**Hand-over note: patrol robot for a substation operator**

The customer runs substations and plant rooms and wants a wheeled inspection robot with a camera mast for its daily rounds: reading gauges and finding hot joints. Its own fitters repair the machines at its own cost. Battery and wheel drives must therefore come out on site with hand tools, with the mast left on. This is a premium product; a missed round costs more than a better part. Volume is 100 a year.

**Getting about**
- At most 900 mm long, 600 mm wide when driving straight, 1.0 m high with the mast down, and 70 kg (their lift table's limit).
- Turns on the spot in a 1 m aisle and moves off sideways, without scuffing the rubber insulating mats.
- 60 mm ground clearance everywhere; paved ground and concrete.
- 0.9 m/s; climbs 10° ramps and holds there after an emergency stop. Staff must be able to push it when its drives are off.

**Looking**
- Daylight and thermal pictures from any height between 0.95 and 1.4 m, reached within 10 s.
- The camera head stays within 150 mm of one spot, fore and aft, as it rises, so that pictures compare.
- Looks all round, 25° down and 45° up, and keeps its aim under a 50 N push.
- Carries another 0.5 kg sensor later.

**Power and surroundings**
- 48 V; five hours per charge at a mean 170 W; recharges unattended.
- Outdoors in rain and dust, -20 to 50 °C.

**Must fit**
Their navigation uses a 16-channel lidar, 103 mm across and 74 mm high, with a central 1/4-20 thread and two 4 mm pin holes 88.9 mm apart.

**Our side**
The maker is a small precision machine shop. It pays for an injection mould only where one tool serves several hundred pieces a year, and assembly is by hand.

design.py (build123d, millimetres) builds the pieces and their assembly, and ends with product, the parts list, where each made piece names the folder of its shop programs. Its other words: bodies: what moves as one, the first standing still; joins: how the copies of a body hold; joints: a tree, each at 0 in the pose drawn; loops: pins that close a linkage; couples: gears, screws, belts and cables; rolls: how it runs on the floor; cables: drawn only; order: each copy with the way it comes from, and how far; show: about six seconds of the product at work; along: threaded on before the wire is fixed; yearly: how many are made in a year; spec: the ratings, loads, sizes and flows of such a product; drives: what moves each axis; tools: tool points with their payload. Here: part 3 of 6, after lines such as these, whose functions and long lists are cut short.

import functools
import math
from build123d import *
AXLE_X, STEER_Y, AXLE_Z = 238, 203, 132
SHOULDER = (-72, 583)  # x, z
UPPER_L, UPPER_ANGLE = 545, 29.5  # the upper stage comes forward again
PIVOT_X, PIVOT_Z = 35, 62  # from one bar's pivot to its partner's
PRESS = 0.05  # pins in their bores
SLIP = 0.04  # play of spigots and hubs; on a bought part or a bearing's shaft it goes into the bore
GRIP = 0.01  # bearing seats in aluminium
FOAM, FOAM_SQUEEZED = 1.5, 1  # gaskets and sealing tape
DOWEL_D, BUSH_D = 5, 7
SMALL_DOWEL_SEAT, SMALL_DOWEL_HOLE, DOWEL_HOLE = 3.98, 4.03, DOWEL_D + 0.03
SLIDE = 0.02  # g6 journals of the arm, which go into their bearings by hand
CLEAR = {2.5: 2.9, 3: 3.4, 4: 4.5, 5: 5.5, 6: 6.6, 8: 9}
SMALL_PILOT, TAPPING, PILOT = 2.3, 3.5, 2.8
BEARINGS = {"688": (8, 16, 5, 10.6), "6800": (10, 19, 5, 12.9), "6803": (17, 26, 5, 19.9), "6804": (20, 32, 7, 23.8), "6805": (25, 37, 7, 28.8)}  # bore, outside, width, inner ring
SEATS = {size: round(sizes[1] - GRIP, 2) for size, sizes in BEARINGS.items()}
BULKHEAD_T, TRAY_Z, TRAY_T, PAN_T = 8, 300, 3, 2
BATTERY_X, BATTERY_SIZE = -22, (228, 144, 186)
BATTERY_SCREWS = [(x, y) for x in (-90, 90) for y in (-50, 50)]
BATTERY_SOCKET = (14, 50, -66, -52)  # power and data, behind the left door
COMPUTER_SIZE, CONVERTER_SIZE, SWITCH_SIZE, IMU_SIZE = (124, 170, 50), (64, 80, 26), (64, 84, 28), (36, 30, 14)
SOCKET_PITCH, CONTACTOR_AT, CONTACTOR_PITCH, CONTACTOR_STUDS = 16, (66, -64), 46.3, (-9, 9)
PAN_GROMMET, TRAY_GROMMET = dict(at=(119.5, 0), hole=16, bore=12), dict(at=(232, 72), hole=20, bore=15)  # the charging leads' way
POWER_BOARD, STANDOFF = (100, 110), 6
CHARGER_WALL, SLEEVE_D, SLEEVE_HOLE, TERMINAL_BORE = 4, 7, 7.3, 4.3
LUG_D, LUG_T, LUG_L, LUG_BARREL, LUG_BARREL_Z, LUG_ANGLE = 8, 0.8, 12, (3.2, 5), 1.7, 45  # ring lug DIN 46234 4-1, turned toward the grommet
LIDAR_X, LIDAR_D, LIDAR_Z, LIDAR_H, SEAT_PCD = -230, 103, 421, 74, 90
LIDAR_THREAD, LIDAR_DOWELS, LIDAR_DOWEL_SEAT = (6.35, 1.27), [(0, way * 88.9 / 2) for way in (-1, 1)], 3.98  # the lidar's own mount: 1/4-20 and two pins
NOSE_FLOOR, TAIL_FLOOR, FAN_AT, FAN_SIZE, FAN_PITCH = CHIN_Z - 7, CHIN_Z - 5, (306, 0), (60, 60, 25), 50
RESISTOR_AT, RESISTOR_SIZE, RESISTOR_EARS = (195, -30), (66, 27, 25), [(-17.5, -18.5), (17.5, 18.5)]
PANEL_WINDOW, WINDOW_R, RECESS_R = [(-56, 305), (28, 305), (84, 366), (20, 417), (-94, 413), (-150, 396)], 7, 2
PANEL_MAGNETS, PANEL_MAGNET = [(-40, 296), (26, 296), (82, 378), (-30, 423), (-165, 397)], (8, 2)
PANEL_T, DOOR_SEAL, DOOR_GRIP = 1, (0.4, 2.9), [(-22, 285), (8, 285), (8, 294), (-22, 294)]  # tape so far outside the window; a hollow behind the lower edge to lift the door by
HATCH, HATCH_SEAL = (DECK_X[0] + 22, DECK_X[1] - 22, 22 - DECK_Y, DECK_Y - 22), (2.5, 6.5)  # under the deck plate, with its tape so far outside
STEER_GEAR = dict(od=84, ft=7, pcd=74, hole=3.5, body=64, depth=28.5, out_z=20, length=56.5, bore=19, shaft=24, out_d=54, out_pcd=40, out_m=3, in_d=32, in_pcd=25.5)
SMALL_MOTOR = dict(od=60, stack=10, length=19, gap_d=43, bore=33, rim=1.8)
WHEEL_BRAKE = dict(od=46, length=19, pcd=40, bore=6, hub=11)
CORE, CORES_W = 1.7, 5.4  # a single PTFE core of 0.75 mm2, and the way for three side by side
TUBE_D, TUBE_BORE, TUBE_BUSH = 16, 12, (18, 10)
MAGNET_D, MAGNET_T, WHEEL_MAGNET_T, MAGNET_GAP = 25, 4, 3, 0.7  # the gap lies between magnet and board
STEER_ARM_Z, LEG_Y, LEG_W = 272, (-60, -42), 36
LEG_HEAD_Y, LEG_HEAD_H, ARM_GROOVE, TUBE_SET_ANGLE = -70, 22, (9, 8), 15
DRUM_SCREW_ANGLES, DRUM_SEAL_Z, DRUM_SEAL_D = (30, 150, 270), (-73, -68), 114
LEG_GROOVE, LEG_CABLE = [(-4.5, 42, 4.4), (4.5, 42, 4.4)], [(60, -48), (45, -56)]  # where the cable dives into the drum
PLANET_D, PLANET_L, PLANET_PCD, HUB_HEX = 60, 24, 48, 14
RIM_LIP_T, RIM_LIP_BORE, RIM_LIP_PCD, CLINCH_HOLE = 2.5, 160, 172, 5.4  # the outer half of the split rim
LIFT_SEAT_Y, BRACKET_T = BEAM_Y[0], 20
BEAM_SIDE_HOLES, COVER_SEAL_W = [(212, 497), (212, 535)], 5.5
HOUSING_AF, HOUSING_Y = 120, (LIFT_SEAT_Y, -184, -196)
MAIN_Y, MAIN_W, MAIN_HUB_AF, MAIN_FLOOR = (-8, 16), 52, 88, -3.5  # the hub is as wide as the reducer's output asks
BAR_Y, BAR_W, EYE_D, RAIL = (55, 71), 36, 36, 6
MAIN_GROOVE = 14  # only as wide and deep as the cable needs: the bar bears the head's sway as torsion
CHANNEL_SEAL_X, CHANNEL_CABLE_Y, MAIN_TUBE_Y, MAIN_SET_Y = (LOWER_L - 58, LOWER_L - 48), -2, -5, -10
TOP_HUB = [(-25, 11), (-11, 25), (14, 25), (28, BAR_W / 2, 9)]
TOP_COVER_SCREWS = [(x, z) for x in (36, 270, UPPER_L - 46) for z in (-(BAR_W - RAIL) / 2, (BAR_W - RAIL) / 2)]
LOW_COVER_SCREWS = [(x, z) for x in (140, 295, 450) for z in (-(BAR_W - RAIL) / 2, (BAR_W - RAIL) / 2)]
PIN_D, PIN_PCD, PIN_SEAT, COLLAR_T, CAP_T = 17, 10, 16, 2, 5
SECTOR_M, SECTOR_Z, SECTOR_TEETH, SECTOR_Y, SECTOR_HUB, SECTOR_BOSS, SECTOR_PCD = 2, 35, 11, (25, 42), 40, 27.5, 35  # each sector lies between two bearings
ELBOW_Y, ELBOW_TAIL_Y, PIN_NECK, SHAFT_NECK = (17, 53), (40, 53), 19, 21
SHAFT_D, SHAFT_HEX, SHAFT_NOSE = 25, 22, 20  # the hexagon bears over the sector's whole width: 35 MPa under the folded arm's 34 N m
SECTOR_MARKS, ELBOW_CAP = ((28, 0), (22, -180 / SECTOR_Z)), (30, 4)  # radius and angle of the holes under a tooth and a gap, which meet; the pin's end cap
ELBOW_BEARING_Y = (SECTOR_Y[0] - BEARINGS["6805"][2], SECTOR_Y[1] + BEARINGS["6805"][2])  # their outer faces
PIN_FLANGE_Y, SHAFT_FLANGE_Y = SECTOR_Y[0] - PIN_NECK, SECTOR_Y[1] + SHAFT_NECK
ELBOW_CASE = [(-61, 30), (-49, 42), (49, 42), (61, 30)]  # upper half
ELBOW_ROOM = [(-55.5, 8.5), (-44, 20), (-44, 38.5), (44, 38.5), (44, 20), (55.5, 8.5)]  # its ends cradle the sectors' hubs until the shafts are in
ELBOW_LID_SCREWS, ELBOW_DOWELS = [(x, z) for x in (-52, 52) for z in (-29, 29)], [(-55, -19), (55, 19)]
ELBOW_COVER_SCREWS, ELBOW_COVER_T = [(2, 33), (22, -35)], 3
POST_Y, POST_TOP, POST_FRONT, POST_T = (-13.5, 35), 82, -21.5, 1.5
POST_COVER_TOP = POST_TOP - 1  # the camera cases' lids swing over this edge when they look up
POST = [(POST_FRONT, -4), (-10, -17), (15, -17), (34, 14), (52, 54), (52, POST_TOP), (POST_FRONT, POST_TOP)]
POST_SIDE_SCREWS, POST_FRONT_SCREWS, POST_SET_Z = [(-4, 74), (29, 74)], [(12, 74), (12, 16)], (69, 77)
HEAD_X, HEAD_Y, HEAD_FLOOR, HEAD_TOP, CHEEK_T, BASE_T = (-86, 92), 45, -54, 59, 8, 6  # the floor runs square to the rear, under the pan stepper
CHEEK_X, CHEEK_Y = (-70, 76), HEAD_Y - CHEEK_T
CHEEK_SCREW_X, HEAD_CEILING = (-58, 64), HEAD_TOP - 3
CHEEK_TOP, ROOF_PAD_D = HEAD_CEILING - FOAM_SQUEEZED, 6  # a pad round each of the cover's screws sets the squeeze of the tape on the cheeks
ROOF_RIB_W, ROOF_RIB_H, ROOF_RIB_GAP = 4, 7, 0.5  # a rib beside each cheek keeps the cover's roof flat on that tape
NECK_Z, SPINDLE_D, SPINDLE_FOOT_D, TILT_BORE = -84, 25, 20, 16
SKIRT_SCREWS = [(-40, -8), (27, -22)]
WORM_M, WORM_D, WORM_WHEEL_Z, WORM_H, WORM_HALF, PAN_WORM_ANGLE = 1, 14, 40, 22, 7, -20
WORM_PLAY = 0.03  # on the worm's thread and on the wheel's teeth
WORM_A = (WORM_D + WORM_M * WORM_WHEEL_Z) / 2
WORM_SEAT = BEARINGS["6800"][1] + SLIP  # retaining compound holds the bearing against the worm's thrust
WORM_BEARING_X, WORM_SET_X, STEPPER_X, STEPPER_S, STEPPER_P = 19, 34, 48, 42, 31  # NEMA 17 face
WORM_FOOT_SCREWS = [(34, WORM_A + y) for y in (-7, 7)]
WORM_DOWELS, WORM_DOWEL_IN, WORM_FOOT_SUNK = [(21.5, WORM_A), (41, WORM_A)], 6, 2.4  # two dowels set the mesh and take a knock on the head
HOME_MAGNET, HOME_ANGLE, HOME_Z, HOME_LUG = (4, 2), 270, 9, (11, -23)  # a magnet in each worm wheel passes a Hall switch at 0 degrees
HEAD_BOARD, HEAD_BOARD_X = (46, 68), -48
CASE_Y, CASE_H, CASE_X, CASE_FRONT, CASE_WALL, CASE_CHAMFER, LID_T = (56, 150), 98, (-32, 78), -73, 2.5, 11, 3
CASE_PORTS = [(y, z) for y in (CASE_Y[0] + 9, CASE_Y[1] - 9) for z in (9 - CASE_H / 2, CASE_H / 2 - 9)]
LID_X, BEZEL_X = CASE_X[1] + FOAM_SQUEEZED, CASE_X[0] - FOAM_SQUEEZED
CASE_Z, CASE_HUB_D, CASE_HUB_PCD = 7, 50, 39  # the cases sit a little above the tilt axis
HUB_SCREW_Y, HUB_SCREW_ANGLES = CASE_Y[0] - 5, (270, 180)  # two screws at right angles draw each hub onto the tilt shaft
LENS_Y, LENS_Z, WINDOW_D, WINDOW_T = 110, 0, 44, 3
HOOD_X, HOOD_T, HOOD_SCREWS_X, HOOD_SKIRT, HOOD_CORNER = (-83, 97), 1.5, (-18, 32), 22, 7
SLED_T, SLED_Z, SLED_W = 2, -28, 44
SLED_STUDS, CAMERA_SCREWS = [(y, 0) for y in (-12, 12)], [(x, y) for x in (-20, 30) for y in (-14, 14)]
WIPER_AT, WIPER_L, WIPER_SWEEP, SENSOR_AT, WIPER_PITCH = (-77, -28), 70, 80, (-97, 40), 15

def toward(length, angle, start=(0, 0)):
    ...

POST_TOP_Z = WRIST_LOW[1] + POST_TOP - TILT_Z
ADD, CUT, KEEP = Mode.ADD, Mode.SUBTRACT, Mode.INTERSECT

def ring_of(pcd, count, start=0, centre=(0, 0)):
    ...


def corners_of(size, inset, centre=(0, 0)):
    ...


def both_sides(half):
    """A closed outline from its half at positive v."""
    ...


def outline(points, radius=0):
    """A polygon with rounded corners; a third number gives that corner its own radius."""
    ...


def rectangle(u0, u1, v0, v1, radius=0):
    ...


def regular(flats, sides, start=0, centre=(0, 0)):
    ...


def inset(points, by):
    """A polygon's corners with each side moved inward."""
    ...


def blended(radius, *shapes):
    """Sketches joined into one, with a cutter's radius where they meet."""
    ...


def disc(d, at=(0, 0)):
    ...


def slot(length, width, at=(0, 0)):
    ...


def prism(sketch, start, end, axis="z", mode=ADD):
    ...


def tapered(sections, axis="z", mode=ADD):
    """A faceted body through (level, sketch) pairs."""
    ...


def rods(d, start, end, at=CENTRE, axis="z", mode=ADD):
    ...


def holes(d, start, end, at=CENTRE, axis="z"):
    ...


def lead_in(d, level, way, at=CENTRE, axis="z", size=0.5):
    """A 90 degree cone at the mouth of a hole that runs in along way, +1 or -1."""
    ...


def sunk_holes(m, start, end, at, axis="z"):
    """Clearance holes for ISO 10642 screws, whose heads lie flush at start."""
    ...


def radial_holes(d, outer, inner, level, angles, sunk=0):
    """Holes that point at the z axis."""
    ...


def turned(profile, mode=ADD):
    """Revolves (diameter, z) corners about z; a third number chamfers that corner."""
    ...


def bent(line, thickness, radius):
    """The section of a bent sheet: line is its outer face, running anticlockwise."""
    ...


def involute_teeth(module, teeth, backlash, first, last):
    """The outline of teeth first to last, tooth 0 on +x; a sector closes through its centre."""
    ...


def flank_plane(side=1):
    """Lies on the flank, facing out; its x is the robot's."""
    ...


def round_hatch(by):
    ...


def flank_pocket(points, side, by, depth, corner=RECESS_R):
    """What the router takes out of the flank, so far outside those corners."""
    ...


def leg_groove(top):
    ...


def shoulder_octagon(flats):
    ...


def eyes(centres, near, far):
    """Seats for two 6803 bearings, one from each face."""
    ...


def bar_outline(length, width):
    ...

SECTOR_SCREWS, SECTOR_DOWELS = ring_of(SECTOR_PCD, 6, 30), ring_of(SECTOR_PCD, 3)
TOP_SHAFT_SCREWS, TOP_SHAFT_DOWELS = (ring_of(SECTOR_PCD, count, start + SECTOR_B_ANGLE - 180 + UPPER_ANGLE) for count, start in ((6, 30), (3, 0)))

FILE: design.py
def make_top_bar():
    (near, far), room = BAR_Y, BAR_W / 2 - RAIL
    with BuildPart() as bar:
        prism(outline(both_sides([*TOP_HUB, (UPPER_L, BAR_W / 2)])) + disc(BAR_W, (UPPER_L, 0)), near, far, "y")
        rods(29, ELBOW_BEARING_Y[1], near, axis="y")
        holes(SHAFT_D + SLIP, ELBOW_BEARING_Y[1], far, axis="y")
        lead_in(SHAFT_D + SLIP, SHAFT_FLANGE_Y, -1, axis="y")
        prism(blended(6.5, disc(44), rectangle(0, 50, -8, 8)), SHAFT_FLANGE_Y, far, "y", CUT)
        holes(4, near, SHAFT_FLANGE_Y, TOP_SHAFT_SCREWS, "y")
        holes(SMALL_DOWEL_SEAT, near, SHAFT_FLANGE_Y, TOP_SHAFT_DOWELS, "y")
        prism(rectangle(30, UPPER_L - 40, -room, room, 6.5), near + 3, far, "y", CUT)  # cable channel
        prism(rectangle(UPPER_L - 84, UPPER_L - 46, -7, 7, 6.5), near, far, "y", CUT)
        eyes([(UPPER_L, 0)], near, far)
        holes(3, far, far - 9, TOP_COVER_SCREWS, "y")
    return bar.part


def make_top_bar_cover():
    far, top = BAR_Y[1], BAR_Y[1] + 12
    rim = both_sides([*TOP_HUB, (UPPER_L - 36, BAR_W / 2), (UPPER_L - 28, 10)])
    edge = [(-22.5, 10), (-10, 22.5), (13, 22.5), (26, 10.5), (48, 10.5), (56, 15.5), (250, 15.5), (258, 10.5), (282, 10.5), (290, 15.5), (UPPER_L - 68, 15.5), (UPPER_L - 60, 10.5), (UPPER_L - 38, 10.5)]
    with BuildPart() as cover:
        prism(outline(rim), far, top, "y")
        chamfer(cover.edges().group_by(Axis.Y)[-1], 1.5)
        prism(outline(both_sides(edge), 6.5), far, top - 2, "y", CUT)
        holes(CLEAR[3], far, top, TOP_COVER_SCREWS, "y")
        holes(5.7, top - 2, top, TOP_COVER_SCREWS, "y")
    return cover.part


def make_low_bar():
    (near, far), room = BAR_Y, BAR_W / 2 - RAIL
    with BuildPart() as bar:
        prism(bar_outline(UPPER_L, BAR_W), near, far, "y")
        eyes([(0, 0), (UPPER_L, 0)], near, far)
        prism(rectangle(26, UPPER_L - 26, -room, room, 6.5), near, far - 3, "y", CUT)
        holes(3, near, near + 9, LOW_COVER_SCREWS, "y")
    return bar.part


def make_low_bar_cover():
    near, start, end = BAR_Y[0], LOW_COVER_SCREWS[0][0] - 12, LOW_COVER_SCREWS[-1][0] + 14
    with BuildPart() as cover:
        prism(rectangle(start, end, -BAR_W / 2 - 1, BAR_W / 2 + 1, 3), near - 3, near, "y")
        tapered([(near - 3, rectangle(start + 2, end - 2, -10.5, 10.5)), (near - 6, rectangle(start + 5, end - 5, -9, 9))], "y")
        sunk_holes(3, near - 3, near, LOW_COVER_SCREWS, "y")
        holes(3.8, near - 3, near, LOW_COVER_SCREWS, "y")
    return cover.part


def pin_end(level, way):
    holes(3, level, level + way * 9, ring_of(PIN_PCD, 4, 45))


JOURNAL, JOURNAL_D = BAR_Y[1] - BAR_Y[0] - 0.2, PIN_D - SLIDE  # short, so that the cap clamps both inner rings and their spacer


def make_pivot_pin():
    seat, end = PIN_D + PRESS, COLLAR_T + JOURNAL
    with BuildPart() as pin:
        turned([(0, -PIN_SEAT), (seat, -PIN_SEAT, 0.8), (seat, 0), (20, 0), (20, COLLAR_T), (JOURNAL_D, COLLAR_T), (JOURNAL_D, end, 0.5), (0, end)])
        pin_end(end, -1)
    return pin.part


def make_elbow_pin():
    seat, end, inner = PIN_D + PRESS, COLLAR_T + JOURNAL, ELBOW_TAIL_Y[0] - ELBOW_TAIL_Y[1]
    with BuildPart() as pin:
        turned([(0, inner - end), (JOURNAL_D, inner - end, 0.5), (JOURNAL_D, inner), (seat, inner), (seat, 0), (20, 0), (20, COLLAR_T), (JOURNAL_D, COLLAR_T), (JOURNAL_D, end, 0.5), (0, end)])
        pin_end(end, -1)
        pin_end(inner - end, 1)
    return pin.part


def pin_spacer(length):
    """It bears on the inner ring of a 6803 bearing and clears its seal."""
    with BuildPart() as spacer:
        turned([(PIN_D + 0.1, 0), (20, 0), (20, length, 0.2), (PIN_D + 0.1, length, 0.3)])
    return spacer.part


def make_eye_spacer():
    return pin_spacer(BAR_Y[1] - BAR_Y[0] - 2 * BEARINGS["6803"][2])


def make_spacer_ring():
    return pin_spacer(COLLAR_T)


def make_pivot_cap():
    with BuildPart() as cap:
        turned([(0, 0), (20, 0), (20, 0.6), (EYE_D - 1, 0.6), (EYE_D - 1, CAP_T, 1.5), (0, CAP_T)])
        sunk_holes(3, CAP_T, 0, ring_of(PIN_PCD, 4, 45))
    return cap.part


SECTOR_W, SECTOR_TIP = SECTOR_Y[1] - SECTOR_Y[0], SECTOR_M * (SECTOR_Z + 2)


def bevel_teeth():
    """A lead-in at both ends of a sector's teeth."""
    for face, way in ((-1, -1), (1 - SECTOR_W, 1)):
        turned([(SECTOR_TIP - 4, face - way), (SECTOR_TIP + 2, face - way), (SECTOR_TIP + 2, face + 2 * way)], CUT)


def make_gear_sector():
    """It lies below z = 0; a low boss on each face bears on a bearing's inner ring."""
    with BuildPart() as sector:
        prism(blended(6.5, disc(SECTOR_HUB), involute_teeth(SECTOR_M, SECTOR_Z, 0.08, -(SECTOR_TEETH // 2), SECTOR_TEETH // 2)), 1 - SECTOR_W, -1)
        bevel_teeth()
        rods(SECTOR_BOSS, -SECTOR_W, 0)
        prism(outline(regular(SHAFT_HEX, 6)), -SECTOR_W, 0, mode=CUT)
        lead_in(SHAFT_HEX - 0.2, -SECTOR_W, 1, size=1.1)
        holes(PILOT, -SECTOR_W, 0, [toward(*mark) for mark in SECTOR_MARKS])
    return sector.part


def sector_spindle(bore, neck):
    """Its sector lies on the hexagon below z = 0, with a bearing on either side, and its flange is screwed and dowelled to a bar."""
    flange, groove, journal, nose = -SECTOR_W - neck, BEARINGS["6804"][2], SHAFT_D - SLIDE, SHAFT_NOSE - SLIDE
    mouth = (0.8,) if bore else ()
    with BuildPart() as shaft:
        turned([(bore, groove + 3, *mouth), (nose, groove + 3, 0.5), (nose, groove + 1.3), (19, groove + 1.3), (19, groove), (nose, groove), (nose, -0.2), (journal, -0.2, 1),
                (journal, flange), (43, flange), (43, flange - 3, 0.5), (bore, flange - 3, *mouth)])
        prism(disc(SHAFT_D + 2) - outline(regular(SHAFT_HEX - SLIP, 6)), -SECTOR_W - 0.3, 0, mode=CUT)
        holes(CLEAR[4], flange - 3, flange, SECTOR_SCREWS)
        holes(SMALL_DOWEL_HOLE, flange - 3, flange, SECTOR_DOWELS)
    return shaft.part


def make_sector_pin():
    return sector_spindle(0, PIN_NECK)


def make_sector_shaft():
    return sector_spindle(TUBE_BORE, SHAFT_NECK)


SECTOR_SHAFTS, LID_BEARINGS, CASE_BEARINGS = [(-PIVOT_X, 0), (PIVOT_X, 0)], ("6805", "6804"), ("6804", "6805")


def sector_seats(sizes, inner, outer, face):
    """Bearing seats that open into the gear case, each with a lip outside."""
    for size, at in zip(sizes, SECTOR_SHAFTS):
        holes(BEARINGS[size][1] - 2, inner, face, [at], "y")
        holes(SEATS[size], inner, outer, [at], "y")
        lead_in(SEATS[size], inner, math.copysign(1, outer - inner), [at], "y", 0.3)


def make_elbow_bracket():
    """The gear case, about the middle between the two sector shafts; it is packed with grease and its lid bedded in sealant."""
    near, far, tail, low = SECTOR_Y[0], ELBOW_Y[1], [(0, -PIVOT_Z)], -ELBOW_CASE[1][1]
    with BuildPart() as bracket:
        prism(outline(both_sides(ELBOW_CASE), 4), near, far, "y")
        prism(outline([(-44, low + 2), (-44, low), (-34, low, 8.5), (-14, -PIVOT_Z - 16, 14), (14, -PIVOT_Z - 16, 14), (34, low, 8.5), (44, low), (44, low + 2)]), *ELBOW_TAIL_Y, "y")
        prism(outline(both_sides(ELBOW_ROOM), 6.5), *SECTOR_Y, "y", CUT)
        sector_seats(CASE_BEARINGS, SECTOR_Y[1], ELBOW_BEARING_Y[1], far)
        lead_in(ELBOW_CAP[0], far, -1, SECTOR_SHAFTS[:1], "y")
        holes(PIN_D, *ELBOW_TAIL_Y, tail, "y")
        lead_in(PIN_D, ELBOW_TAIL_Y[1], -1, tail, "y")
        holes(4, near, near + 12, ELBOW_LID_SCREWS, "y")
        holes(SMALL_DOWEL_SEAT, near, near + 6, ELBOW_DOWELS, "y")
    return bracket.part


def make_elbow_lid():
    near, far = ELBOW_Y[0], SECTOR_Y[0]
    with BuildPart() as lid:
        prism(outline(both_sides(ELBOW_CASE), 4), near, far, "y")
        sector_seats(LID_BEARINGS, far, ELBOW_BEARING_Y[0], near)
        holes(CLEAR[4], near, far, ELBOW_LID_SCREWS, "y")
        holes(7.5, near, near + 4.4, ELBOW_LID_SCREWS, "y")
        holes(SMALL_DOWEL_HOLE, near, far, ELBOW_DOWELS, "y")
        holes(3, near, far, ELBOW_COVER_SCREWS, "y")
    return lid.part


def make_elbow_cover():
    back, b = ELBOW_Y[0], (PIVOT_X, 0)
    face = back - ELBOW_COVER_T
    rim = [(-44, 28), (-44, 42), (49, 42), (61, 30), (61, -30), (49, -42), (14, -42), (-6, 14), (-22, 28)]
    with BuildPart() as cover:
        prism(outline(rim), face, back, "y")
        tapered([(back, outline(regular(56, 8, 22.5, b))), (-5, outline(regular(56, 8, 22.5, b))), (-9, outline(regular(48, 8, 22.5, b)))], "y")
        prism(outline(regular(51, 8, 22.5, b)), -5, back, "y", CUT)
        prism(rectangle(0, PIVOT_X, -9, 9), -5, face, "y", CUT)  # the cables come over from the main bar
        holes(MAIN_W + 7, -9, back, [(-PIVOT_X, 0)], "y")
        holes(CLEAR[3], face, back, ELBOW_COVER_SCREWS, "y")
    return cover.part

def make_post():
    """About the lower wrist pivot."""
    (near, far), pivots, face = POST_Y, [(0, 0), (PIVOT_X, PIVOT_Z)], BAR_Y[0] - COLLAR_T
    with BuildPart() as post:
        prism(outline(POST, 2), near, far, "y")
        rods(30, far, face, pivots, "y")
        prism(outline([(-13, 2), (14, 2), (22, 18), (70, 18), (70, 62), (-13, 62)], 6.5), near, far - 13, "y", CUT)  # open to the rear for the cables
        holes(PIN_D, face, face - PIN_SEAT - 1, pivots, "y")
        lead_in(PIN_D, face, -1, pivots, "y")
        holes(SPINDLE_FOOT_D, 58, POST_TOP, [(PIVOT_X, 0)])
        lead_in(SPINDLE_FOOT_D, POST_TOP, -1, [(PIVOT_X, 0)])
        prism(outline([(POST_FRONT - 1, near + 2.2), (POST_FRONT + 2.2, near - 1), (POST_FRONT - 1, near - 1)]), POST[1][1], POST_TOP, mode=CUT)  # clears the cover's bend
        holes(4, 53, PIVOT_X, [(0, z) for z in POST_SET_Z], "x")
        holes(3, near, near + 9, POST_SIDE_SCREWS, "y")
        holes(3, POST_FRONT, POST_FRONT + 9, POST_FRONT_SCREWS, "x")
    return post.part


def make_post_cover():
    near, front = POST_Y[0] - POST_T, POST_FRONT - POST_T
    with BuildPart() as cover:
        prism(bent([(front, POST_Y[1]), (front, near), (POST[5][0], near)], POST_T, POST_T), POST[1][1], POST_COVER_TOP)
        prism(outline([(front - 1, POST[0][1]), (POST_FRONT + 3, POST[0][1]), *POST[1:6], (front - 1, POST_TOP)]), near - 1, POST_Y[1] + 1, "y", KEEP)
        holes(CLEAR[3], near, POST_Y[0], POST_SIDE_SCREWS, "y")
        holes(CLEAR[3], front, POST_FRONT, POST_FRONT_SCREWS, "x")
    return cover.part


# ================================================================ pan and tilt head
PAN_BEARING_Z = (NECK_Z + 2, HEAD_FLOOR - 7)
CHEEK_SCREWS = [(x, way * (HEAD_Y - CHEEK_T / 2)) for way in (-1, 1) for x in CHEEK_SCREW_X]
PAN_WORM_SCREWS, PAN_WORM_DOWELS = ([toward(math.hypot(x, y), math.degrees(math.atan2(y, x)) + PAN_WORM_ANGLE) for x, y in points] for points in (WORM_FOOT_SCREWS, WORM_DOWELS))
HEAD_PLAN = both_sides([(HEAD_X[0], 31), (HEAD_X[0] + 14, HEAD_Y), (HEAD_X[1] - 10, HEAD_Y), (HEAD_X[1], 35)])
SPINDLE_TOP, SPINDLE_END = HEAD_FLOOR + WORM_H + 4, POST_TOP_Z - 18
TILT_HOME_TURN, TILT_END = -90, CASE_Y[0] + 4
TILT_HOME_SCREW = toward(math.hypot(*HOME_LUG), math.degrees(math.atan2(HOME_LUG[1], HOME_LUG[0])) + TILT_HOME_TURN)


def worm_foot_holes(outside, inside, at, axis="z"):
    holes(CLEAR[4], outside, inside, at, axis)
    holes(9, outside, outside + math.copysign(WORM_FOOT_SUNK, inside - outside), at, axis)


def make_pan_spindle():
    foot, low = SPINDLE_FOOT_D - SLIP, SPINDLE_END
    with BuildPart() as spindle:
        turned([(12.5, low, 1), (foot, low, 0.5), (foot, POST_TOP_Z), (28.5, POST_TOP_Z), (28.5, PAN_BEARING_Z[0]), (SPINDLE_D, PAN_BEARING_Z[0]), (SPINDLE_D, SPINDLE_TOP, 0.5), (12.5, SPINDLE_TOP)])
        prism(rectangle(9, 14, -8, 8), low + 2, POST_TOP_Z - 2, mode=CUT)  # flats for the set screws
        prism(rectangle(11.5, 14, -8, 8), HEAD_FLOOR + 5, HEAD_FLOOR + 13, mode=CUT)
    return spindle.part


def make_head_base():
    low, seat = HEAD_FLOOR - BASE_T, SEATS["6805"]
    with BuildPart() as base:
        prism(outline(both_sides([(CHEEK_X[0] - 3, CHEEK_Y + 3), (CHEEK_X[0] + 2, HEAD_Y), HEAD_PLAN[2], HEAD_PLAN[3]])), low, HEAD_FLOOR)
        rods(46, NECK_Z, low)
        holes(round(seat) - 3, NECK_Z, HEAD_FLOOR)
        holes(seat, NECK_Z, PAN_BEARING_Z[0] + 7)
        holes(seat, PAN_BEARING_Z[1], HEAD_FLOOR)
        lead_in(seat, NECK_Z, 1, size=0.3)
        lead_in(seat, HEAD_FLOOR, -1, size=0.3)
        holes(CLEAR[3], low, HEAD_FLOOR, SKIRT_SCREWS)
        sunk_holes(3, low, HEAD_FLOOR, CHEEK_SCREWS)
        worm_foot_holes(low, HEAD_FLOOR, PAN_WORM_SCREWS)
        holes(SMALL_DOWEL_SEAT, low, HEAD_FLOOR, PAN_WORM_DOWELS)
        holes(3, low, HEAD_FLOOR, [*corners_of(HEAD_BOARD, 4, (HEAD_BOARD_X, 0)), HOME_LUG])
    return base.part


def make_head_skirt():
    top = HEAD_FLOOR - BASE_T
    upper, lower = [(-58, -37), (39, -37), (39, 37), (-58, 37)], [(-49, -30), (32, -30), (32, 30), (-49, 30)]
    with BuildPart() as skirt:
        tapered([(NECK_Z, outline(lower, 2)), (top, outline(upper, 2))])
        tapered([(NECK_Z + 2, outline(inset(lower, 1.8))), (top, outline(inset(upper, 2.5)))], mode=CUT)
        rods(8, NECK_Z + 1, top, SKIRT_SCREWS)
        holes(46.8, NECK_Z, top)
        holes(SMALL_PILOT, top - 12, top, SKIRT_SCREWS)
    return skirt.part


def make_head_cheek(side=1):
    inner, outer, top, seat = side * CHEEK_Y, side * HEAD_Y, CHEEK_TOP, SEATS["6805"]
    with BuildPart() as cheek:
        prism(rectangle(*CHEEK_X, HEAD_FLOOR, top, 1), inner, outer, "y")
        holes(round(seat) - 3, inner, outer, axis="y")
        holes(seat, inner + side, outer, axis="y")
        lead_in(seat, outer, -side, axis="y", size=0.3)
        for x0, x1, z1 in ((CHEEK_X[0] + 6, -26, top - 14), (26, CHEEK_X[1] - 6, 6)):  # lightened from inside
            prism(rectangle(x0, x1, HEAD_FLOOR + 14, z1, 6.5), inner, outer - side * 2, "y", CUT)
        if side > 0:
            worm_foot_holes(outer, inner, WORM_FOOT_SCREWS, "y")
            holes(SMALL_DOWEL_SEAT, inner, outer, WORM_DOWELS, "y")
            holes(3, inner, outer, [TILT_HOME_SCREW], "y")
        for level, way in ((HEAD_FLOOR, 1), (top, -1)):
            holes(3, level, level + way * 9, [(x, (inner + outer) / 2) for x in CHEEK_SCREW_X])
    return cheek.part


def make_head_cover():
    (front, rear), low = HEAD_X, HEAD_FLOOR - BASE_T
    side = [(front, low + 13), (front + 12, low), (rear, low), (rear, HEAD_TOP - 8), (rear - 8, HEAD_TOP), (front + 17, HEAD_TOP), (front, HEAD_TOP - 12)]
    with BuildPart() as room:
        prism(outline([(x + (2 if x < 0 else 0), y) for x, y in inset(HEAD_PLAN, 2)]), low - 1, HEAD_CEILING)
        prism(outline([(x + (3 if x < 0 < z else 0), z) for x, z in inset(side, 2)]), -HEAD_Y, HEAD_Y, "y", KEEP)
    with BuildPart() as cover:
        prism(outline(HEAD_PLAN, 4), low, HEAD_TOP)
        prism(outline(side, 0), -HEAD_Y, HEAD_Y, "y", KEEP)
        add(room.part, mode=CUT)
        prism(rectangle(CHEEK_X[0] - FOAM_SQUEEZED, CHEEK_X[1] + FOAM_SQUEEZED, low, HEAD_CEILING), -HEAD_Y, HEAD_Y, "y", CUT)  # sealing tape fills these seams
        prism(rectangle(CHEEK_X[0] - 3.4, rear, low, HEAD_FLOOR + FOAM_SQUEEZED), -HEAD_Y, HEAD_Y, "y", CUT)
        for way in (-1, 1):
            prism(rectangle(*CHEEK_X, HEAD_CEILING - ROOF_RIB_H, HEAD_CEILING), way * (CHEEK_Y - ROOF_RIB_GAP - ROOF_RIB_W), way * (CHEEK_Y - ROOF_RIB_GAP), "y")
        rods(ROOF_PAD_D, CHEEK_TOP, HEAD_CEILING, CHEEK_SCREWS)
        sunk_holes(3, HEAD_TOP, CHEEK_TOP, CHEEK_SCREWS)
    return cover.part


def make_worm_bracket():
    """About the worm wheel's axis; the worm lies along x."""
    centre, lug, plate, half = [(WORM_A, WORM_H)], WORM_BEARING_X - 1.5, STEPPER_X - 4, STEPPER_S / 2
    foot = [(lug, WORM_A - 12), (plate, WORM_A - 12), (plate, WORM_A - half), (STEPPER_X, WORM_A - half), (STEPPER_X, WORM_A + half), (plate, WORM_A + half), (plate, WORM_A + 12), (lug, WORM_A + 12)]
    with BuildPart() as bracket:
        prism(outline(foot), 0, 9)
        prism(rectangle(plate, STEPPER_X, WORM_A - half, WORM_A + half), 0, WORM_H + half)
        prism(rectangle(lug, WORM_BEARING_X + 5, WORM_A - 12, WORM_A + 12), 0, WORM_H + 12)
        holes(22 + SLIP, plate, STEPPER_X, centre, "x")  # NEMA 17 pilot and holes
        holes(CLEAR[3], plate, STEPPER_X, corners_of((STEPPER_P, STEPPER_P), 0, centre[0]), "x")
        holes(16.5, lug, plate, centre, "x")
        holes(WORM_SEAT, WORM_BEARING_X, plate, centre, "x")
        holes(4, 0, 9, WORM_FOOT_SCREWS)
        holes(SMALL_DOWEL_HOLE, 0, WORM_DOWEL_IN + 1.2, WORM_DOWELS)
    return bracket.part


def make_worm():
    """A single right-hand start, along z."""
    lead, tip, root, bearing = math.pi * WORM_M, WORM_D / 2 + WORM_M, WORM_D / 2 - 1.25 * WORM_M, WORM_BEARING_X
    neck, flank = 2 * root - 0.3, math.tan(math.radians(20))
    gap = [(r, way * (lead / 4 + WORM_PLAY / 2 + (r - WORM_D / 2) * flank)) for r, way in ((root, -1), (tip + 0.2, -1), (tip + 0.2, 1), (root, 1))]
    with BuildPart() as groove:
        with BuildLine() as path:
            Helix(lead, lead, WORM_D / 2)
        sweep(Plane.XZ * outline(gap), path.line, is_frenet=True)
    with BuildPart() as worm:
        turned([(0, -WORM_HALF), (2 * tip, -WORM_HALF, 1), (2 * tip, WORM_HALF, 1), (neck, WORM_HALF), (neck, bearing - 3), (12.6, bearing - 3), (12.6, bearing), (10, bearing), (10, bearing + 5), (9.6, bearing + 5), (9.6, bearing + 6.1),
                (10, bearing + 6.1), (10, STEPPER_X - 8, 0.4), (5, STEPPER_X - 8, 0.3), (5, STEPPER_X - 26), (0, STEPPER_X - 26)])
        for turn in range(-3, 3):
            add(Pos(0, 0, turn * lead) * groove.part, mode=CUT)
        radial_holes(2.5, 6, 1, WORM_SET_X, [0])
    return worm.part


WORM_LEAD_ANGLE = math.degrees(math.atan(WORM_M / WORM_D))


def make_worm_wheel():
    width, low = 8, WORM_H - 4
    twist = math.degrees(width * math.tan(math.radians(WORM_LEAD_ANGLE)) / (WORM_M * WORM_WHEEL_Z / 2))
    teeth = involute_teeth(WORM_M, WORM_WHEEL_Z, WORM_PLAY, 0, WORM_WHEEL_Z - 1)
    with BuildPart() as wheel:
        tapered([(low, Rot(0, 0, -twist / 2) * teeth), (low + width, Rot(0, 0, twist / 2) * teeth)])
        turned([(0, 0), (28.5, 0), (28.5, 1.5), (35, 1.5, 0.5), (35, low), (0, low)])
        holes(SPINDLE_D + SLIP, 0, low + width)
        lead_in(SPINDLE_D + SLIP, 0, 1, size=0.4)
        radial_holes(4, 18, 10, 9, [0])
        radial_holes(HOME_MAGNET[0] + 0.1, 18, 17.3 - HOME_MAGNET[1], HOME_Z, [HOME_ANGLE])
    return wheel.part


def make_tilt_shaft():
    end, wheel, journal = TILT_END, CHEEK_Y - 9, SPINDLE_D + GRIP
    with BuildPart() as shaft:
        turned([(TILT_BORE, -end, 1), (journal, -end, 0.5), (journal, end, 0.5), (TILT_BORE, end, 1)])
        prism(rectangle(-8, 8, -14, -11.5), -wheel - 4, -wheel + 4, mode=CUT)  # flat for the worm wheel's set screw
        prism(rectangle(-6, 6, -4, 26, 5.9), -14, 0, "y", CUT)  # the camera cables go in here
        radial_holes(4, 13, 6, HUB_SCREW_Y, HUB_SCREW_ANGLES)
        radial_holes(4, 13, 6, -HUB_SCREW_Y, [180 - angle for angle in HUB_SCREW_ANGLES])
    return shaft.part


def make_case_hub():
    length = CASE_Y[0] - HEAD_Y
    with BuildPart() as hub:
        turned([(SPINDLE_D + SLIP, 0, 0.4), (28, 0), (28, 1), (CASE_HUB_D, 1, 0.5), (CASE_HUB_D, length, 0.5), (SPINDLE_D + SLIP, length)])
        sunk_holes(4, 1, length, ring_of(CASE_HUB_PCD, 4, 45))
        radial_holes(CLEAR[4], CASE_HUB_D / 2 + 1, 10, HUB_SCREW_Y - HEAD_Y, HUB_SCREW_ANGLES)
    return hub.part


def case_outline(side, by=0):
    (y0, y1), z, c = CASE_Y, CASE_H / 2, CASE_CHAMFER
    return inset([(side * y, v) for y, v in both_sides([(y0, z - c + 5), (y0 + c - 5, z), (y1 - c, z), (y1, z - c)])], by)


def case_room(side, inner_wall, radius):
    """The inside of the camera case, which leaves a screw port in each corner."""
    (near, far), top, port = CASE_Y, CASE_H / 2, 15
    half = [(near + inner_wall, top - port), (near + port, top - port, 5), (near + port, top - CASE_WALL), (far - port, top - CASE_WALL), (far - port, top - port, 5), (far - CASE_WALL, top - port)]
    return outline([(side * y, *rest) for y, *rest in both_sides(half)], radius)


def case_ports(side):
    return [(side * y, z) for y, z in CASE_PORTS]


HOOD_Y, CASE_HUB_SCREWS = sum(CASE_Y) / 2, ring_of(CASE_HUB_PCD, 4, 45, (0, -CASE_Z))


def make_camera_case(side=1):
    inner, top = side * CASE_Y[0], CASE_H / 2
    with BuildPart() as case:
        prism(outline(case_outline(side), 6), *CASE_X, "x")
        prism(case_room(side, 5, 3), *CASE_X, "x", CUT)
        prism(rectangle(side * HOOD_Y - 4, side * HOOD_Y + 4, top - 9, top - 0.5, 1.5), *CASE_X, "x")  # rib for the hood's blind threads
        for level, way in ((CASE_X[0], 1), (CASE_X[1], -1)):
            holes(3, level, level + way * 10, case_ports(side), "x")
        holes(SPINDLE_D + 0.1, inner, inner + side * 5, [(0, -CASE_Z)], "y")
        holes(4, inner, inner + side * 5, CASE_HUB_SCREWS, "y")
        holes(3, top - 6.8, top, [(x, side * HOOD_Y) for x in HOOD_SCREWS_X])
    return case.part


def make_bezel(side=1):
    front, lens = CASE_FRONT, [(side * LENS_Y, LENS_Z)]
    with BuildPart() as bezel:
        prism(outline(case_outline(side), 6), front, BEZEL_X, "x")
        prism(case_room(side, 3, 6.5), front + 5, BEZEL_X, "x", CUT)
        holes(WINDOW_D + 0.2, front, front + WINDOW_T, lens, "x")
        holes(WINDOW_D - 5, front, front + 5, lens, "x")
        holes(CLEAR[3], front, BEZEL_X, case_ports(side), "x")
        holes(6.5, front, front + 3, case_ports(side), "x")
        holes(3.8, front + 16, BEZEL_X, case_ports(side), "x")
        if side < 0:
            holes(7, front, front + 5, [WIPER_AT], "x")
            sunk_holes(2.5, front, front + 5, [(WIPER_AT[0], WIPER_AT[1] + way * WIPER_PITCH / 2) for way in (-1, 1)], "x")
            holes(6.1, front, front + 5, [SENSOR_AT], "x")
    return bezel.part


def make_case_gasket():
    """Closes either end of either case; steel shims in its corners set the squeeze."""
    with BuildPart() as gasket:
        prism(outline(case_outline(1), 6) - case_room(1, 3, 6.5), 0, FOAM, "x")
        holes(6.2, 0, FOAM, CASE_PORTS, "x")
    return gasket.part


def make_case_lid():
    """The right one; the left is the same plate turned over."""
    with BuildPart() as lid:
        prism(outline(case_outline(1), 6), LID_X, LID_X + LID_T, "x")
        holes(CLEAR[3], LID_X, LID_X + LID_T, CASE_PORTS, "x")
    return lid.part


def make_camera_sled():
    with BuildPart() as sled:
        prism(bent([(CASE_X[0], SLED_Z - SLED_T), (LID_X, SLED_Z - SLED_T), (LID_X, 12)], SLED_T, SLED_T), -SLED_W / 2, SLED_W / 2, "y")
        holes(CLEAR[3], SLED_Z - SLED_T, SLED_Z, CAMERA_SCREWS)
        holes(CLEAR[5] + 0.3, LID_X - SLED_T, LID_X, SLED_STUDS, "x")
    return sled.part


def make_hood():
    """The right one; the left is the same sheet turned end for end."""
    top, outer = CASE_H / 2 + HOOD_T, CASE_Y[1] + HOOD_T + 1
    line = [(outer, top - HOOD_SKIRT), (outer, top - CASE_CHAMFER), (outer - CASE_CHAMFER, top), (CASE_Y[0], top)]
    with BuildPart() as hood:
        prism(bent(line, HOOD_T, 3), *HOOD_X, "x")
        chamfer(hood.edges().filter_by(Axis.Y).group_by(Axis.Z)[0], HOOD_CORNER)
        holes(CLEAR[3], top - HOOD_T, top, [(x, HOOD_Y) for x in HOOD_SCREWS_X])
    return hood.part


def make_wiper_arm():
    """Along z from its shaft, the window at x = 0."""
    with BuildPart() as arm:
        rods(10, -8, -1, axis="x")
        prism(outline([(-2.5, 0), (2.5, 0), (4.5, 14), (4.5, WIPER_L), (-4.5, WIPER_L), (-4.5, 14)], 1), -8, -4.5, "x")
        prism(disc(4.3) - rectangle(1.65, 3, -3, 3), -7, -1, "x", CUT)
    return arm.part


# ================================================================ standard parts
SOCKET = {2.5: (2, 1.5), 3: (2.5, 2), 4: (3, 2.5), 5: (4, 3), 6: (5, 4), 8: (6, 5)}  # key for cap screws, and for low heads
CAP_HEAD = {2.5: 4.5, 3: 5.5, 4: 7, 5: 8.5, 6: 10, 8: 13}
BUTTON_HEAD = {3: 5.7, 4: 7.6, 5: 9.5, 6: 10.5}


def shank(m, length):
    return [(0, -length), (m, -length, 0.12 * m)]


def hex_socket(flats, top, depth):
    prism(outline(regular(flats, 6)), top - depth, top, mode=CUT)


def make_cap_screw(m=4, length=16):
    with BuildPart() as screw:
        turned([*shank(m, length), (m, 0), (CAP_HEAD[m], 0), (CAP_HEAD[m], m, 0.1 * m), (0, m)])
        hex_socket(SOCKET[m][0], m, 0.55 * m)
    return screw.part


def make_button_screw(m=4, length=12):
    head, high = BUTTON_HEAD[m], 0.55 * m
    with BuildPart() as screw:
        turned([*shank(m, length), (m, 0), (head, 0), (head, 0.15 * high), (0.85 * head, 0.55 * high), (0.5 * head, high), (0, high)])
        hex_socket(SOCKET[m][1], high, 0.6 * high)
    return screw.part


def make_sunk_screw(m=3, length=8):
    with BuildPart() as screw:
        turned([*shank(m, length), (m, -0.62 * m), (2.24 * m, 0), (0, 0)])
        hex_socket(SOCKET[m][1], 0, 0.44 * m)
    return screw.part


def make_set_screw(m=4, length=6):
    with BuildPart() as screw:
        turned([*shank(m, length), (m, 0), (0, 0)])
        hex_socket(m / 2, 0, 0.48 * m)
    return screw.part


def make_tapping_screw(d=TAPPING, length=13):
    head, high = 1.9 * d, 0.83 * d
    with BuildPart() as screw:
        turned([(0, -length), (0.2 * d, -length), (d, 0.8 * d - length), (d, 0), (head, 0), (head, 0.55 * high), (0.65 * head, high), (0, high)])
        with Locations((0, 0, high)):
            Box(0.9 * d, 0.2 * d, high, mode=CUT)
            Box(0.2 * d, 0.9 * d, high, mode=CUT)
    return screw.part


def make_nut():
    with BuildPart() as nut:
        prism(outline(regular(7, 6)), 0, 3.2)
        holes(4, 0, 3.2)
    return nut.part


def make_flange_nut():
    with BuildPart() as nut:
        rods(10, 0, 0.8)
        prism(outline(regular(7, 6)), 0, 4.6)
        holes(4, 0, 4.6)
    return nut.part


def make_clinch_nut():
    with BuildPart() as nut:
        turned([(4, -0.9), (CLINCH_HOLE, -0.9), (CLINCH_HOLE, 0), (7.9, 0), (7.9, 2), (4, 2)])
    return nut.part


def make_weld_stud():
    with BuildPart() as stud:
        turned([*shank(4, 8), (4, -0.8), (5.5, -0.8), (5.5, 0), (0, 0)])
    return stud.part


def make_insert():
    with BuildPart() as insert:
        turned([(3, -4), (4, -4), (4, 0), (3, 0)])
    return insert.part


def make_dowel(d=DOWEL_D, length=16):
    with BuildPart() as dowel:
        turned([(0, 0), (d, 0, d / 10), (d, length, d / 10), (0, length)])
    return dowel.part


def make_lidar_screw():
    d = LIDAR_THREAD[0]
    with BuildPart() as screw:
        turned([*shank(d, 2 * d), (d, 0), (1.5 * d, 0), (1.5 * d, d, 0.6), (0, d)])
        hex_socket(0.75 * d, d, d / 2)
    return screw.part


def make_standoff(length=STANDOFF, stud=6):
    with BuildPart() as standoff:
        prism(outline(regular(5.5, 6)), 0, length)
        turned([*shank(3, stud), (3, 0), (0, 0)])
        holes(3, length - min(length - 1, 6), length)
    return standoff.part


def make_inner_ring(size="6805"):
    bore, outside, width, ring = BEARINGS[size]
    with BuildPart() as inner:
        turned([(bore, 0), (ring, 0), (ring, width), (bore, width)])
    return inner.part


def make_outer_ring(size="6805"):
    bore, outside, width, ring = BEARINGS[size]
    seal = outside - 0.3 * (outside - bore)
    with BuildPart() as outer:
        turned([(ring + 0.03, 0.3), (seal, 0.3), (seal, 0), (outside, 0), (outside, width), (seal, width), (seal, width - 0.3), (ring + 0.03, width - 0.3)])
    return outer.part


def make_circlip(groove=23.9, thickness=1.2, width=3):
    """DIN 471, as it sits in its groove."""
    r = groove / 2
    with BuildPart() as ring:
        prism(disc(groove + 1.6 * width, (0, 0.2 * width)) + rectangle(-2 * width, 2 * width, -r - 1.2 * width, 0, 0.5), 0, thickness)
        holes(groove, 0, thickness)
        prism(rectangle(-0.7 * width, 0.7 * width, -2 * r, 0), 0, thickness, mode=CUT)
        holes(0.6 * width, 0, thickness, [(way * 1.35 * width, -r - 0.4 * width) for way in (-1, 1)])
    return ring.part


def make_hub_seal():
    """Its air side lies on z = 0."""
    with BuildPart() as seal:
        turned([(31, 0), (40, 0, 0.5), (40, 7, 0.5), (36.6, 7), (36.6, 2), (32.2, 2), (32.2, 6.6), (31.2, 6.6), (28, 5), (31, 2)])
    return seal.part


def make_lead_bush(length=7, hole=BUSH_D, bore=5):
    with BuildPart() as bush:
        turned([(bore, -length), (hole + 0.2, -length, 0.4), (hole + 0.2, 0), (hole + 0.9, 0), (hole + 0.9, 1), (bore, 1)])
    return bush.part


def make_cable_seal(hole=TUBE_BORE, bore=CORES_W):
    """A slit rubber plug that closes a tube round its cables and grips them."""
    with BuildPart() as seal:
        turned([(bore, 0), (hole + 1.1, 0, 0.8), (hole + 1.1, 5, 0.8), (bore, 5)])
    return seal.part


def make_tube_bush():
    outside, length = TUBE_BUSH[0] + 2 * PRESS, TUBE_BUSH[1]
    with BuildPart() as bush:
        turned([(TUBE_D + 0.1, 0, 0.3), (outside, 0, 0.3), (outside, length, 0.3), (TUBE_D + 0.1, length, 0.3)])
    return bush.part


def make_home_magnet():
    with BuildPart() as magnet:
        rods(HOME_MAGNET[0], 0, HOME_MAGNET[1])
    return magnet.part


def make_nylon_washer():
    with BuildPart() as washer:
        turned([(3.2, 0), (7, 0), (7, 0.5), (3.2, 0.5)])
    return washer.part


def make_elbow_cap():
    """Its floor lies on z = 0."""
    outside, high = ELBOW_CAP[0] + 0.3, ELBOW_CAP[1]
    with BuildPart() as cap:
        turned([(0, 0), (outside, 0, 0.3), (outside, high, 0.4), (outside - 2.5, high), (outside - 2.5, 0.8), (0, 0.8)])
    return cap.part


def make_door_magnet():
    with BuildPart() as magnet:
        rods(PANEL_MAGNET[0], 0, PANEL_MAGNET[1])
    return magnet.part


def make_shim(bore, outside, thickness):
    with BuildPart() as ring:
        turned([(bore + 0.1, 0), (outside, 0), (outside, thickness), (bore + 0.1, thickness)])
    return ring.part


def make_terminal_sleeve():
    with BuildPart() as sleeve:
        turned([(TERMINAL_BORE, 0), (SLEEVE_D, 0, 0.3), (SLEEVE_D, CHARGER_WALL, 0.3), (TERMINAL_BORE, CHARGER_WALL)])
    return sleeve.part


def make_ring_lug():
    """It lies on z = 0, its barrel along x."""
    (barrel, length), centre = LUG_BARREL, [(0, LUG_BARREL_Z)]
    with BuildPart() as lug:
        prism(disc(LUG_D) + rectangle(0, LUG_L, -barrel / 2, barrel / 2), 0, LUG_T)
        rods(barrel, LUG_L - length, LUG_L, centre, "x")
        holes(barrel - 2 * LUG_T, LUG_L - length, LUG_L, centre, "x")
        holes(TERMINAL_BORE, 0, LUG_T)
    return lug.part


def make_grommet(sizes=PAN_GROMMET, panel=PAN_T):
    hole, bore = sizes["hole"], sizes["bore"]
    with BuildPart() as grommet:
        for level in (0, -panel - 2):
            rods(hole + 5, level, level + 2)
        fillet(grommet.edges().filter_by(GeomType.CIRCLE), 0.8)
        rods(hole, -panel, 0)
        holes(bore, -panel - 2, 2)
    return grommet.part


def make_hatch_seal():
    """Foam tape at its free thickness; the deck plate squeezes it by a third."""
    with BuildPart() as tape:
        prism(round_hatch(HATCH_SEAL[1]) - round_hatch(HATCH_SEAL[0]), 0, FOAM)
    return tape.part


def make_drum_seal():
    """Foam tape at its free thickness; the drum squeezes it by a third."""
    (start, end), outside = DRUM_SEAL_Z, DRUM_SEAL_D + 4 * FOAM
    with BuildPart() as tape:
        turned([(DRUM_SEAL_D, start), (outside, start), (outside, end), (DRUM_SEAL_D, end)])
    return tape.part


def make_door_seal(side=1):
    """Foam tape at its free thickness, round the window."""
    bed = PANEL_T + FOAM_SQUEEZED
    with BuildPart() as tape:
        add(flank_pocket(PANEL_WINDOW, side, DOOR_SEAL[1], bed, 0))
        add(flank_pocket(PANEL_WINDOW, side, DOOR_SEAL[0], bed + 1, 0), mode=CUT)
        split(bisect_by=flank_plane(side).offset(FOAM - bed), keep=Keep.BOTTOM)
    return tape.part


def make_shoulder_seal():
    """Foam tape at its free thickness, over the bracket's upper flats; the seam below stays open as a drain."""
    bed, near = HOUSING_AF - 4 - 2 * FOAM_SQUEEZED, LIFT_SEAT_Y - BRACKET_T
    with BuildPart() as tape:
        prism(outline(shoulder_octagon(bed + 2 * FOAM)) - outline(shoulder_octagon(bed)), near + 0.5, near + COVER_SEAL_W, "y")
        split(bisect_by=Plane.XY.offset(SHOULDER[1] - 21))
    return tape.part


def make_cheek_seal():
    """Foam tape at its free thickness, on an upright edge of a cheek."""
    with BuildPart() as tape:
        prism(rectangle(0, FOAM, -CHEEK_T / 2, CHEEK_T / 2), HEAD_FLOOR, HEAD_CEILING)
    return tape.part


def make_roof_seal():
    """Foam tape at its free thickness, on the top edge of a cheek, punched for the cover's pads."""
    with BuildPart() as tape:
        prism(rectangle(*CHEEK_X, -CHEEK_T / 2, CHEEK_T / 2), 0, FOAM)
        holes(ROOF_PAD_D + 0.2, 0, FOAM, [(x, 0) for x in CHEEK_SCREW_X])
    return tape.part


def make_floor_seal():
    """Foam tape at its free thickness, under the rear of the head's cover."""
    with BuildPart() as tape:
        prism(outline(HEAD_PLAN) - outline(inset(HEAD_PLAN, 4)), HEAD_FLOOR, HEAD_FLOOR + FOAM)
        split(bisect_by=Plane.YZ.offset(CHEEK_X[1] + FOAM))
    return tape.part


def make_channel_seal():
    """A slit rubber block at its free size; it dams the main bar's channel round the cable."""
    half = MAIN_GROOVE / 2 + 0.5
    with BuildPart() as block:
        prism(rectangle(MAIN_Y[0] - 1, MAIN_Y[0] + MAIN_GROOVE, -half, half) - disc(6, (CHANNEL_CABLE_Y, 0)), *CHANNEL_SEAL_X, "x")
    return block.part


def make_groove_potting():
    """Shields the wheel's cores from the tyre's grit."""
    width, depth = ARM_GROOVE
    with BuildPart() as potting:
        prism(rectangle(-width / 2, width / 2, STEER_ARM_Z, STEER_ARM_Z + depth) - slot(CORES_W + 1, 3, (0, STEER_ARM_Z + depth / 2)), LEG_Y[1], -10, "y")
    return potting.part


def make_cable_potting():
    """Fills the leg's groove flush over its whole length, and seals the cores' way into the drum."""
    (start, end), top = (Vector(0, *p) for p in LEG_CABLE), STEER_ARM_Z - AXLE_Z
    with BuildPart() as potting:
        prism(leg_groove(top), LEG_Y[1] - 11, LEG_Y[1])
        prism(slot(CORES_W + 1, 4, (0, start.Z)), start.Y - 2, top, "y", CUT)
        with Locations(Plane((start + end) / 2, z_dir=end - start)):
            Cylinder(CORES_W / 2, (end - start).length, mode=CUT)
    return potting.part


# ================================================================ drive units
def make_reducer_housing(gear=STEER_GEAR):
    """A strain wave unit: its flange seats on z = 0 and its output looks up."""
    top, room = gear["out_z"] - 1, gear["out_d"] + 0.9
    with BuildPart() as case:
        turned([(gear["shaft"] + 0.9, -gear["depth"]), (gear["body"], -gear["depth"], 0.8), (gear["body"], 0), (gear["od"], 0), (gear["od"], gear["ft"]), (gear["body"], gear["ft"]),
                (gear["body"], top, 0.8), (room, top), (room, 2), (gear["shaft"] + 0.9, 2)])
        holes(gear["hole"], 0, gear["ft"], ring_of(gear["pcd"], 12))
    return case.part


def make_reducer_output(gear=STEER_GEAR):
    face = gear["out_z"]
    with BuildPart() as output:
        turned([(gear["shaft"] + 0.9, 2.3), (gear["out_d"], 2.3, 0.5), (gear["out_d"], face, 0.5), (gear["shaft"] + 5, face), (gear["shaft"] + 5, face - 1), (gear["shaft"] + 0.9, face - 1)])
        holes(gear["out_m"], face - 1.5 * gear["out_m"], face, ring_of(gear["out_pcd"], 12))
    return output.part


def input_end(gear):
    return gear["out_z"] + 1 - gear["length"]


def make_wave_generator(gear=STEER_GEAR):
    low, step, top = input_end(gear), -gear["depth"] - 0.4, gear["out_z"] + 1
    with BuildPart() as shaft:
        turned([(gear["bore"], low), (gear["in_d"], low), (gear["in_d"], step), (gear["shaft"], step), (gear["shaft"], top, 0.5), (gear["bore"], top)])
        holes(3, low, low + 4.5, ring_of(gear["in_pcd"], 6))
    return shaft.part


def make_stator(motor=SMALL_MOTOR):
    """The stack stands on z = 0; eighteen coils show at each end."""
    stack, tall = motor["stack"], (motor["length"] - motor["stack"]) / 2
    inner, outer = motor["gap_d"] + 2.6, motor["od"] - 2 * motor["rim"] - 1.4
    with BuildPart() as stator:
        turned([(motor["gap_d"], 0), (inner, 0), (inner, -tall, 1.2), (outer, -tall, 1.2), (outer, 0), (motor["od"], 0), (motor["od"], stack), (outer, stack),
                (outer, stack + tall, 1.2), (inner, stack + tall, 1.2), (inner, stack), (motor["gap_d"], stack)])
        with Locations((0, 0, -tall), (0, 0, stack + tall)):
            with PolarLocations((inner + outer) / 4, 18):
                Box(outer / 2 - inner / 2 + 2, 0.9, tall, mode=CUT)
    return stator.part


def make_rotor(motor=SMALL_MOTOR):
    outer = motor["gap_d"] - 1.2
    with BuildPart() as rotor:
        turned([(motor["bore"], 0), (outer, 0), (outer, motor["stack"]), (motor["bore"], motor["stack"])])
    return rotor.part


def make_brake_body(brake=WHEEL_BRAKE):
    """Flange, armature and coil; it bolts down on z = 0."""
    hub, room = brake["hub"] + 1, brake["pcd"] - 5
    with BuildPart() as body:
        turned([(hub, 0), (brake["od"], 0), (brake["od"], brake["length"], 0.5), (hub, brake["length"]), (hub, 5.2), (room, 5.2), (room, 2), (hub, 2)])
        holes(3.2, 0, brake["length"], ring_of(brake["pcd"], 3, 30))
    return body.part


def make_brake_disc(brake=WHEEL_BRAKE):
    bore, room = brake["bore"], brake["pcd"] - 6
    with BuildPart() as rotor:
        turned([(0, 1), (brake["hub"], 1), (brake["hub"], 2.1), (room, 2.1), (room, 5.1), (brake["hub"], 5.1), (brake["hub"], 10), (0, 10)])
        prism(disc(bore) - rectangle(-bore, 0.48 - bore / 2, -bore, bore), 1, 10, mode=CUT)
    return rotor.part


def make_planetary_case():
    with BuildPart() as case:
        turned([(13, 0), (PLANET_D, 0, 0.5), (PLANET_D, PLANET_L, 0.5), (37, PLANET_L), (37, 12), (13, 12)])
        holes(3, 0, 6, ring_of(PLANET_PCD, 4, 45))
    return case.part


def make_sun_gear():
    with BuildPart() as sun:
        rods(12.4, 1, 12)
        prism(disc(6) - rectangle(2.52, 4, -4, 4), 1, 10, mode=CUT)
    return sun.part


def make_planet_carrier():
    with BuildPart() as carrier:
        rods(36.4, 12.3, PLANET_L)
        prism(outline(regular(HUB_HEX, 6)), 13.5, PLANET_L, mode=CUT)
    return carrier.part


def make_encoder_magnet(bore=TUBE_D, thickness=MAGNET_T):
    with BuildPart() as magnet:
        turned([(bore, 0), (MAGNET_D, 0), (MAGNET_D, thickness), (bore, thickness)])
    return magnet.part


def make_stepper_body(length=39):
    """Its face lies on z = 0 and the body below, the encoder included."""
    half = STEPPER_S / 2
    with BuildPart() as motor:
        prism(rectangle(-half, half, -half, half), -length, 0)
        chamfer(motor.edges().filter_by(Axis.Z), 4.5)
        rods(22, 0, 2)
        holes(5.2, -12, 2)
        holes(3, -4.5, 0, corners_of((STEPPER_P, STEPPER_P), 0))
    return motor.part


def make_stepper_shaft():
    with BuildPart() as shaft:
        turned([(0, -11.8), (5 - 0.02, -11.8), (5 - 0.02, 24, 0.3), (0, 24)])
        prism(rectangle(2, 3, -3, 3), 9, 24, mode=CUT)
    return shaft.part


def make_slip_ring_case():
    with BuildPart() as case:
        turned([(6.4, -20), (12.45, -20), (12.45, 0), (16, 0), (16, 2), (6.4, 2), (6.4, -2), (9.2, -2), (9.2, -18), (6.4, -18)])
    return case.part


def make_slip_ring_rotor():
    with BuildPart() as rotor:
        turned([(0, -17.9), (9, -17.9), (9, -2.1), (6.2, -2.1), (6.2, 2.2), (8, 2.2), (8, 4), (0, 4)])
    return rotor.part

def make_wiper_motor():
    with BuildPart() as motor:
        turned([(4.2, 3), (6.8, 3), (6.8, 0), (20, 0), (20, -45, 0.5), (0, -45), (0, -8), (4.2, -8)])
        holes(2.5, -4, 0, ring_of(WIPER_PITCH, 2))
    return motor.part


def make_wiper_shaft():
    with BuildPart() as shaft:
        rods(4, -7.8, 12)
        prism(rectangle(1.5, 3, -3, 3), 5, 12, mode=CUT)
    return shaft.part


def make_wiper_blade():
    with BuildPart() as blade:
        prism(outline(both_sides([(-4.5, 1.5), (-2.5, 1.5), (0.4, 0.3)])), 12, WIPER_L - 6)  # its lip is pressed 0.4 onto the window
    return blade.part


# ================================================================ sensors and electrics
LIDAR_BAND = (18, 56)


def make_lidar_body():
    low, high = LIDAR_BAND
    with BuildPart() as body:
        turned([(0, 0), (LIDAR_D, 0, 1), (LIDAR_D, low), (LIDAR_D - 7, low), (LIDAR_D - 7, high), (LIDAR_D, high), (LIDAR_D, LIDAR_H, 2), (0, LIDAR_H)])
        holes(LIDAR_THREAD[0], 0, 9)
        holes(4.1, 0, 5.5, LIDAR_DOWELS)
    return body.part


def make_lidar_window():
    low, high = LIDAR_BAND
    with BuildPart() as window:
        turned([(LIDAR_D - 7, low), (LIDAR_D - 1, low), (LIDAR_D - 1, high), (LIDAR_D - 7, high)])
    return window.part


def make_battery():
    length, width, height = BATTERY_SIZE
    with BuildPart() as pack:
        prism(rectangle(-length / 2, length / 2, -width / 2, width / 2, 10), 0, height)
        prism(rectangle(*BATTERY_SOCKET, 2), height, height + 8)  # keyed sockets
        holes(6, 0, 10, BATTERY_SCREWS)
    return pack.part


def make_tray_unit(size=COMPUTER_SIZE, fins=0, sockets=2):
    """A boxed unit with four threads below and a row of keyed sockets on its +x face."""
    length, width, height = size
    with BuildPart() as unit:
        prism(rectangle(-length / 2, length / 2, -width / 2, width / 2, 2), 0, height)
        if fins:
            with Locations((0, 0, height)):
                with GridLocations(0, width / (fins + 1), 1, fins):
                    Box(length, width / (fins + 1) * 0.6, height * 0.4, mode=CUT)
        with Locations((length / 2, 0, height * 0.4)):
            with GridLocations(0, SOCKET_PITCH, 1, sockets):
                Box(6, 14, 8)
        holes(3, 0, 7, corners_of(size, 6))
    return unit.part


def make_contactor():
    ears = ring_of(CONTACTOR_PITCH, 2)
    with BuildPart() as contactor:
        rods(39.5, 0, 48)
        prism(rectangle(-27.5, 27.5, -5, 5, 4), 0, 4)
        holes(8, 4, 48, ears)
        holes(CLEAR[4], 0, 4, ears)
        rods(9, 48, 58, [(0, y) for y in CONTACTOR_STUDS])  # M5 studs under their boots
    return contactor.part


def make_brake_resistor():
    length, width, height = RESISTOR_SIZE
    with BuildPart() as resistor:
        prism(rectangle(-length / 2, length / 2, -23.5, 23.5, 2), 0, 3)
        prism(outline(both_sides([(-length / 2, width / 2), (length / 2, width / 2)])), 0, height)
        chamfer(resistor.edges().filter_by(Axis.X).group_by(Axis.Z)[-1], 6)
        holes(CLEAR[4], 0, 3, RESISTOR_EARS)
    return resistor.part


def make_fan():
    """It draws through its filter mat at z = 0; the blades are left out."""
    length, width, height = FAN_SIZE
    with BuildPart() as fan:
        prism(rectangle(-length / 2, length / 2, -width / 2, width / 2, 4), 0, height)
        holes(width - 3, 0, height)
        rods(26, 4, height)
        with Locations((0, 0, height - 1)):
            with PolarLocations(0, 2, 0, 180):
                Box(width - 2, 3, 2)
        holes(PILOT, 0, height, corners_of((FAN_PITCH, FAN_PITCH), 0))
    return fan.part
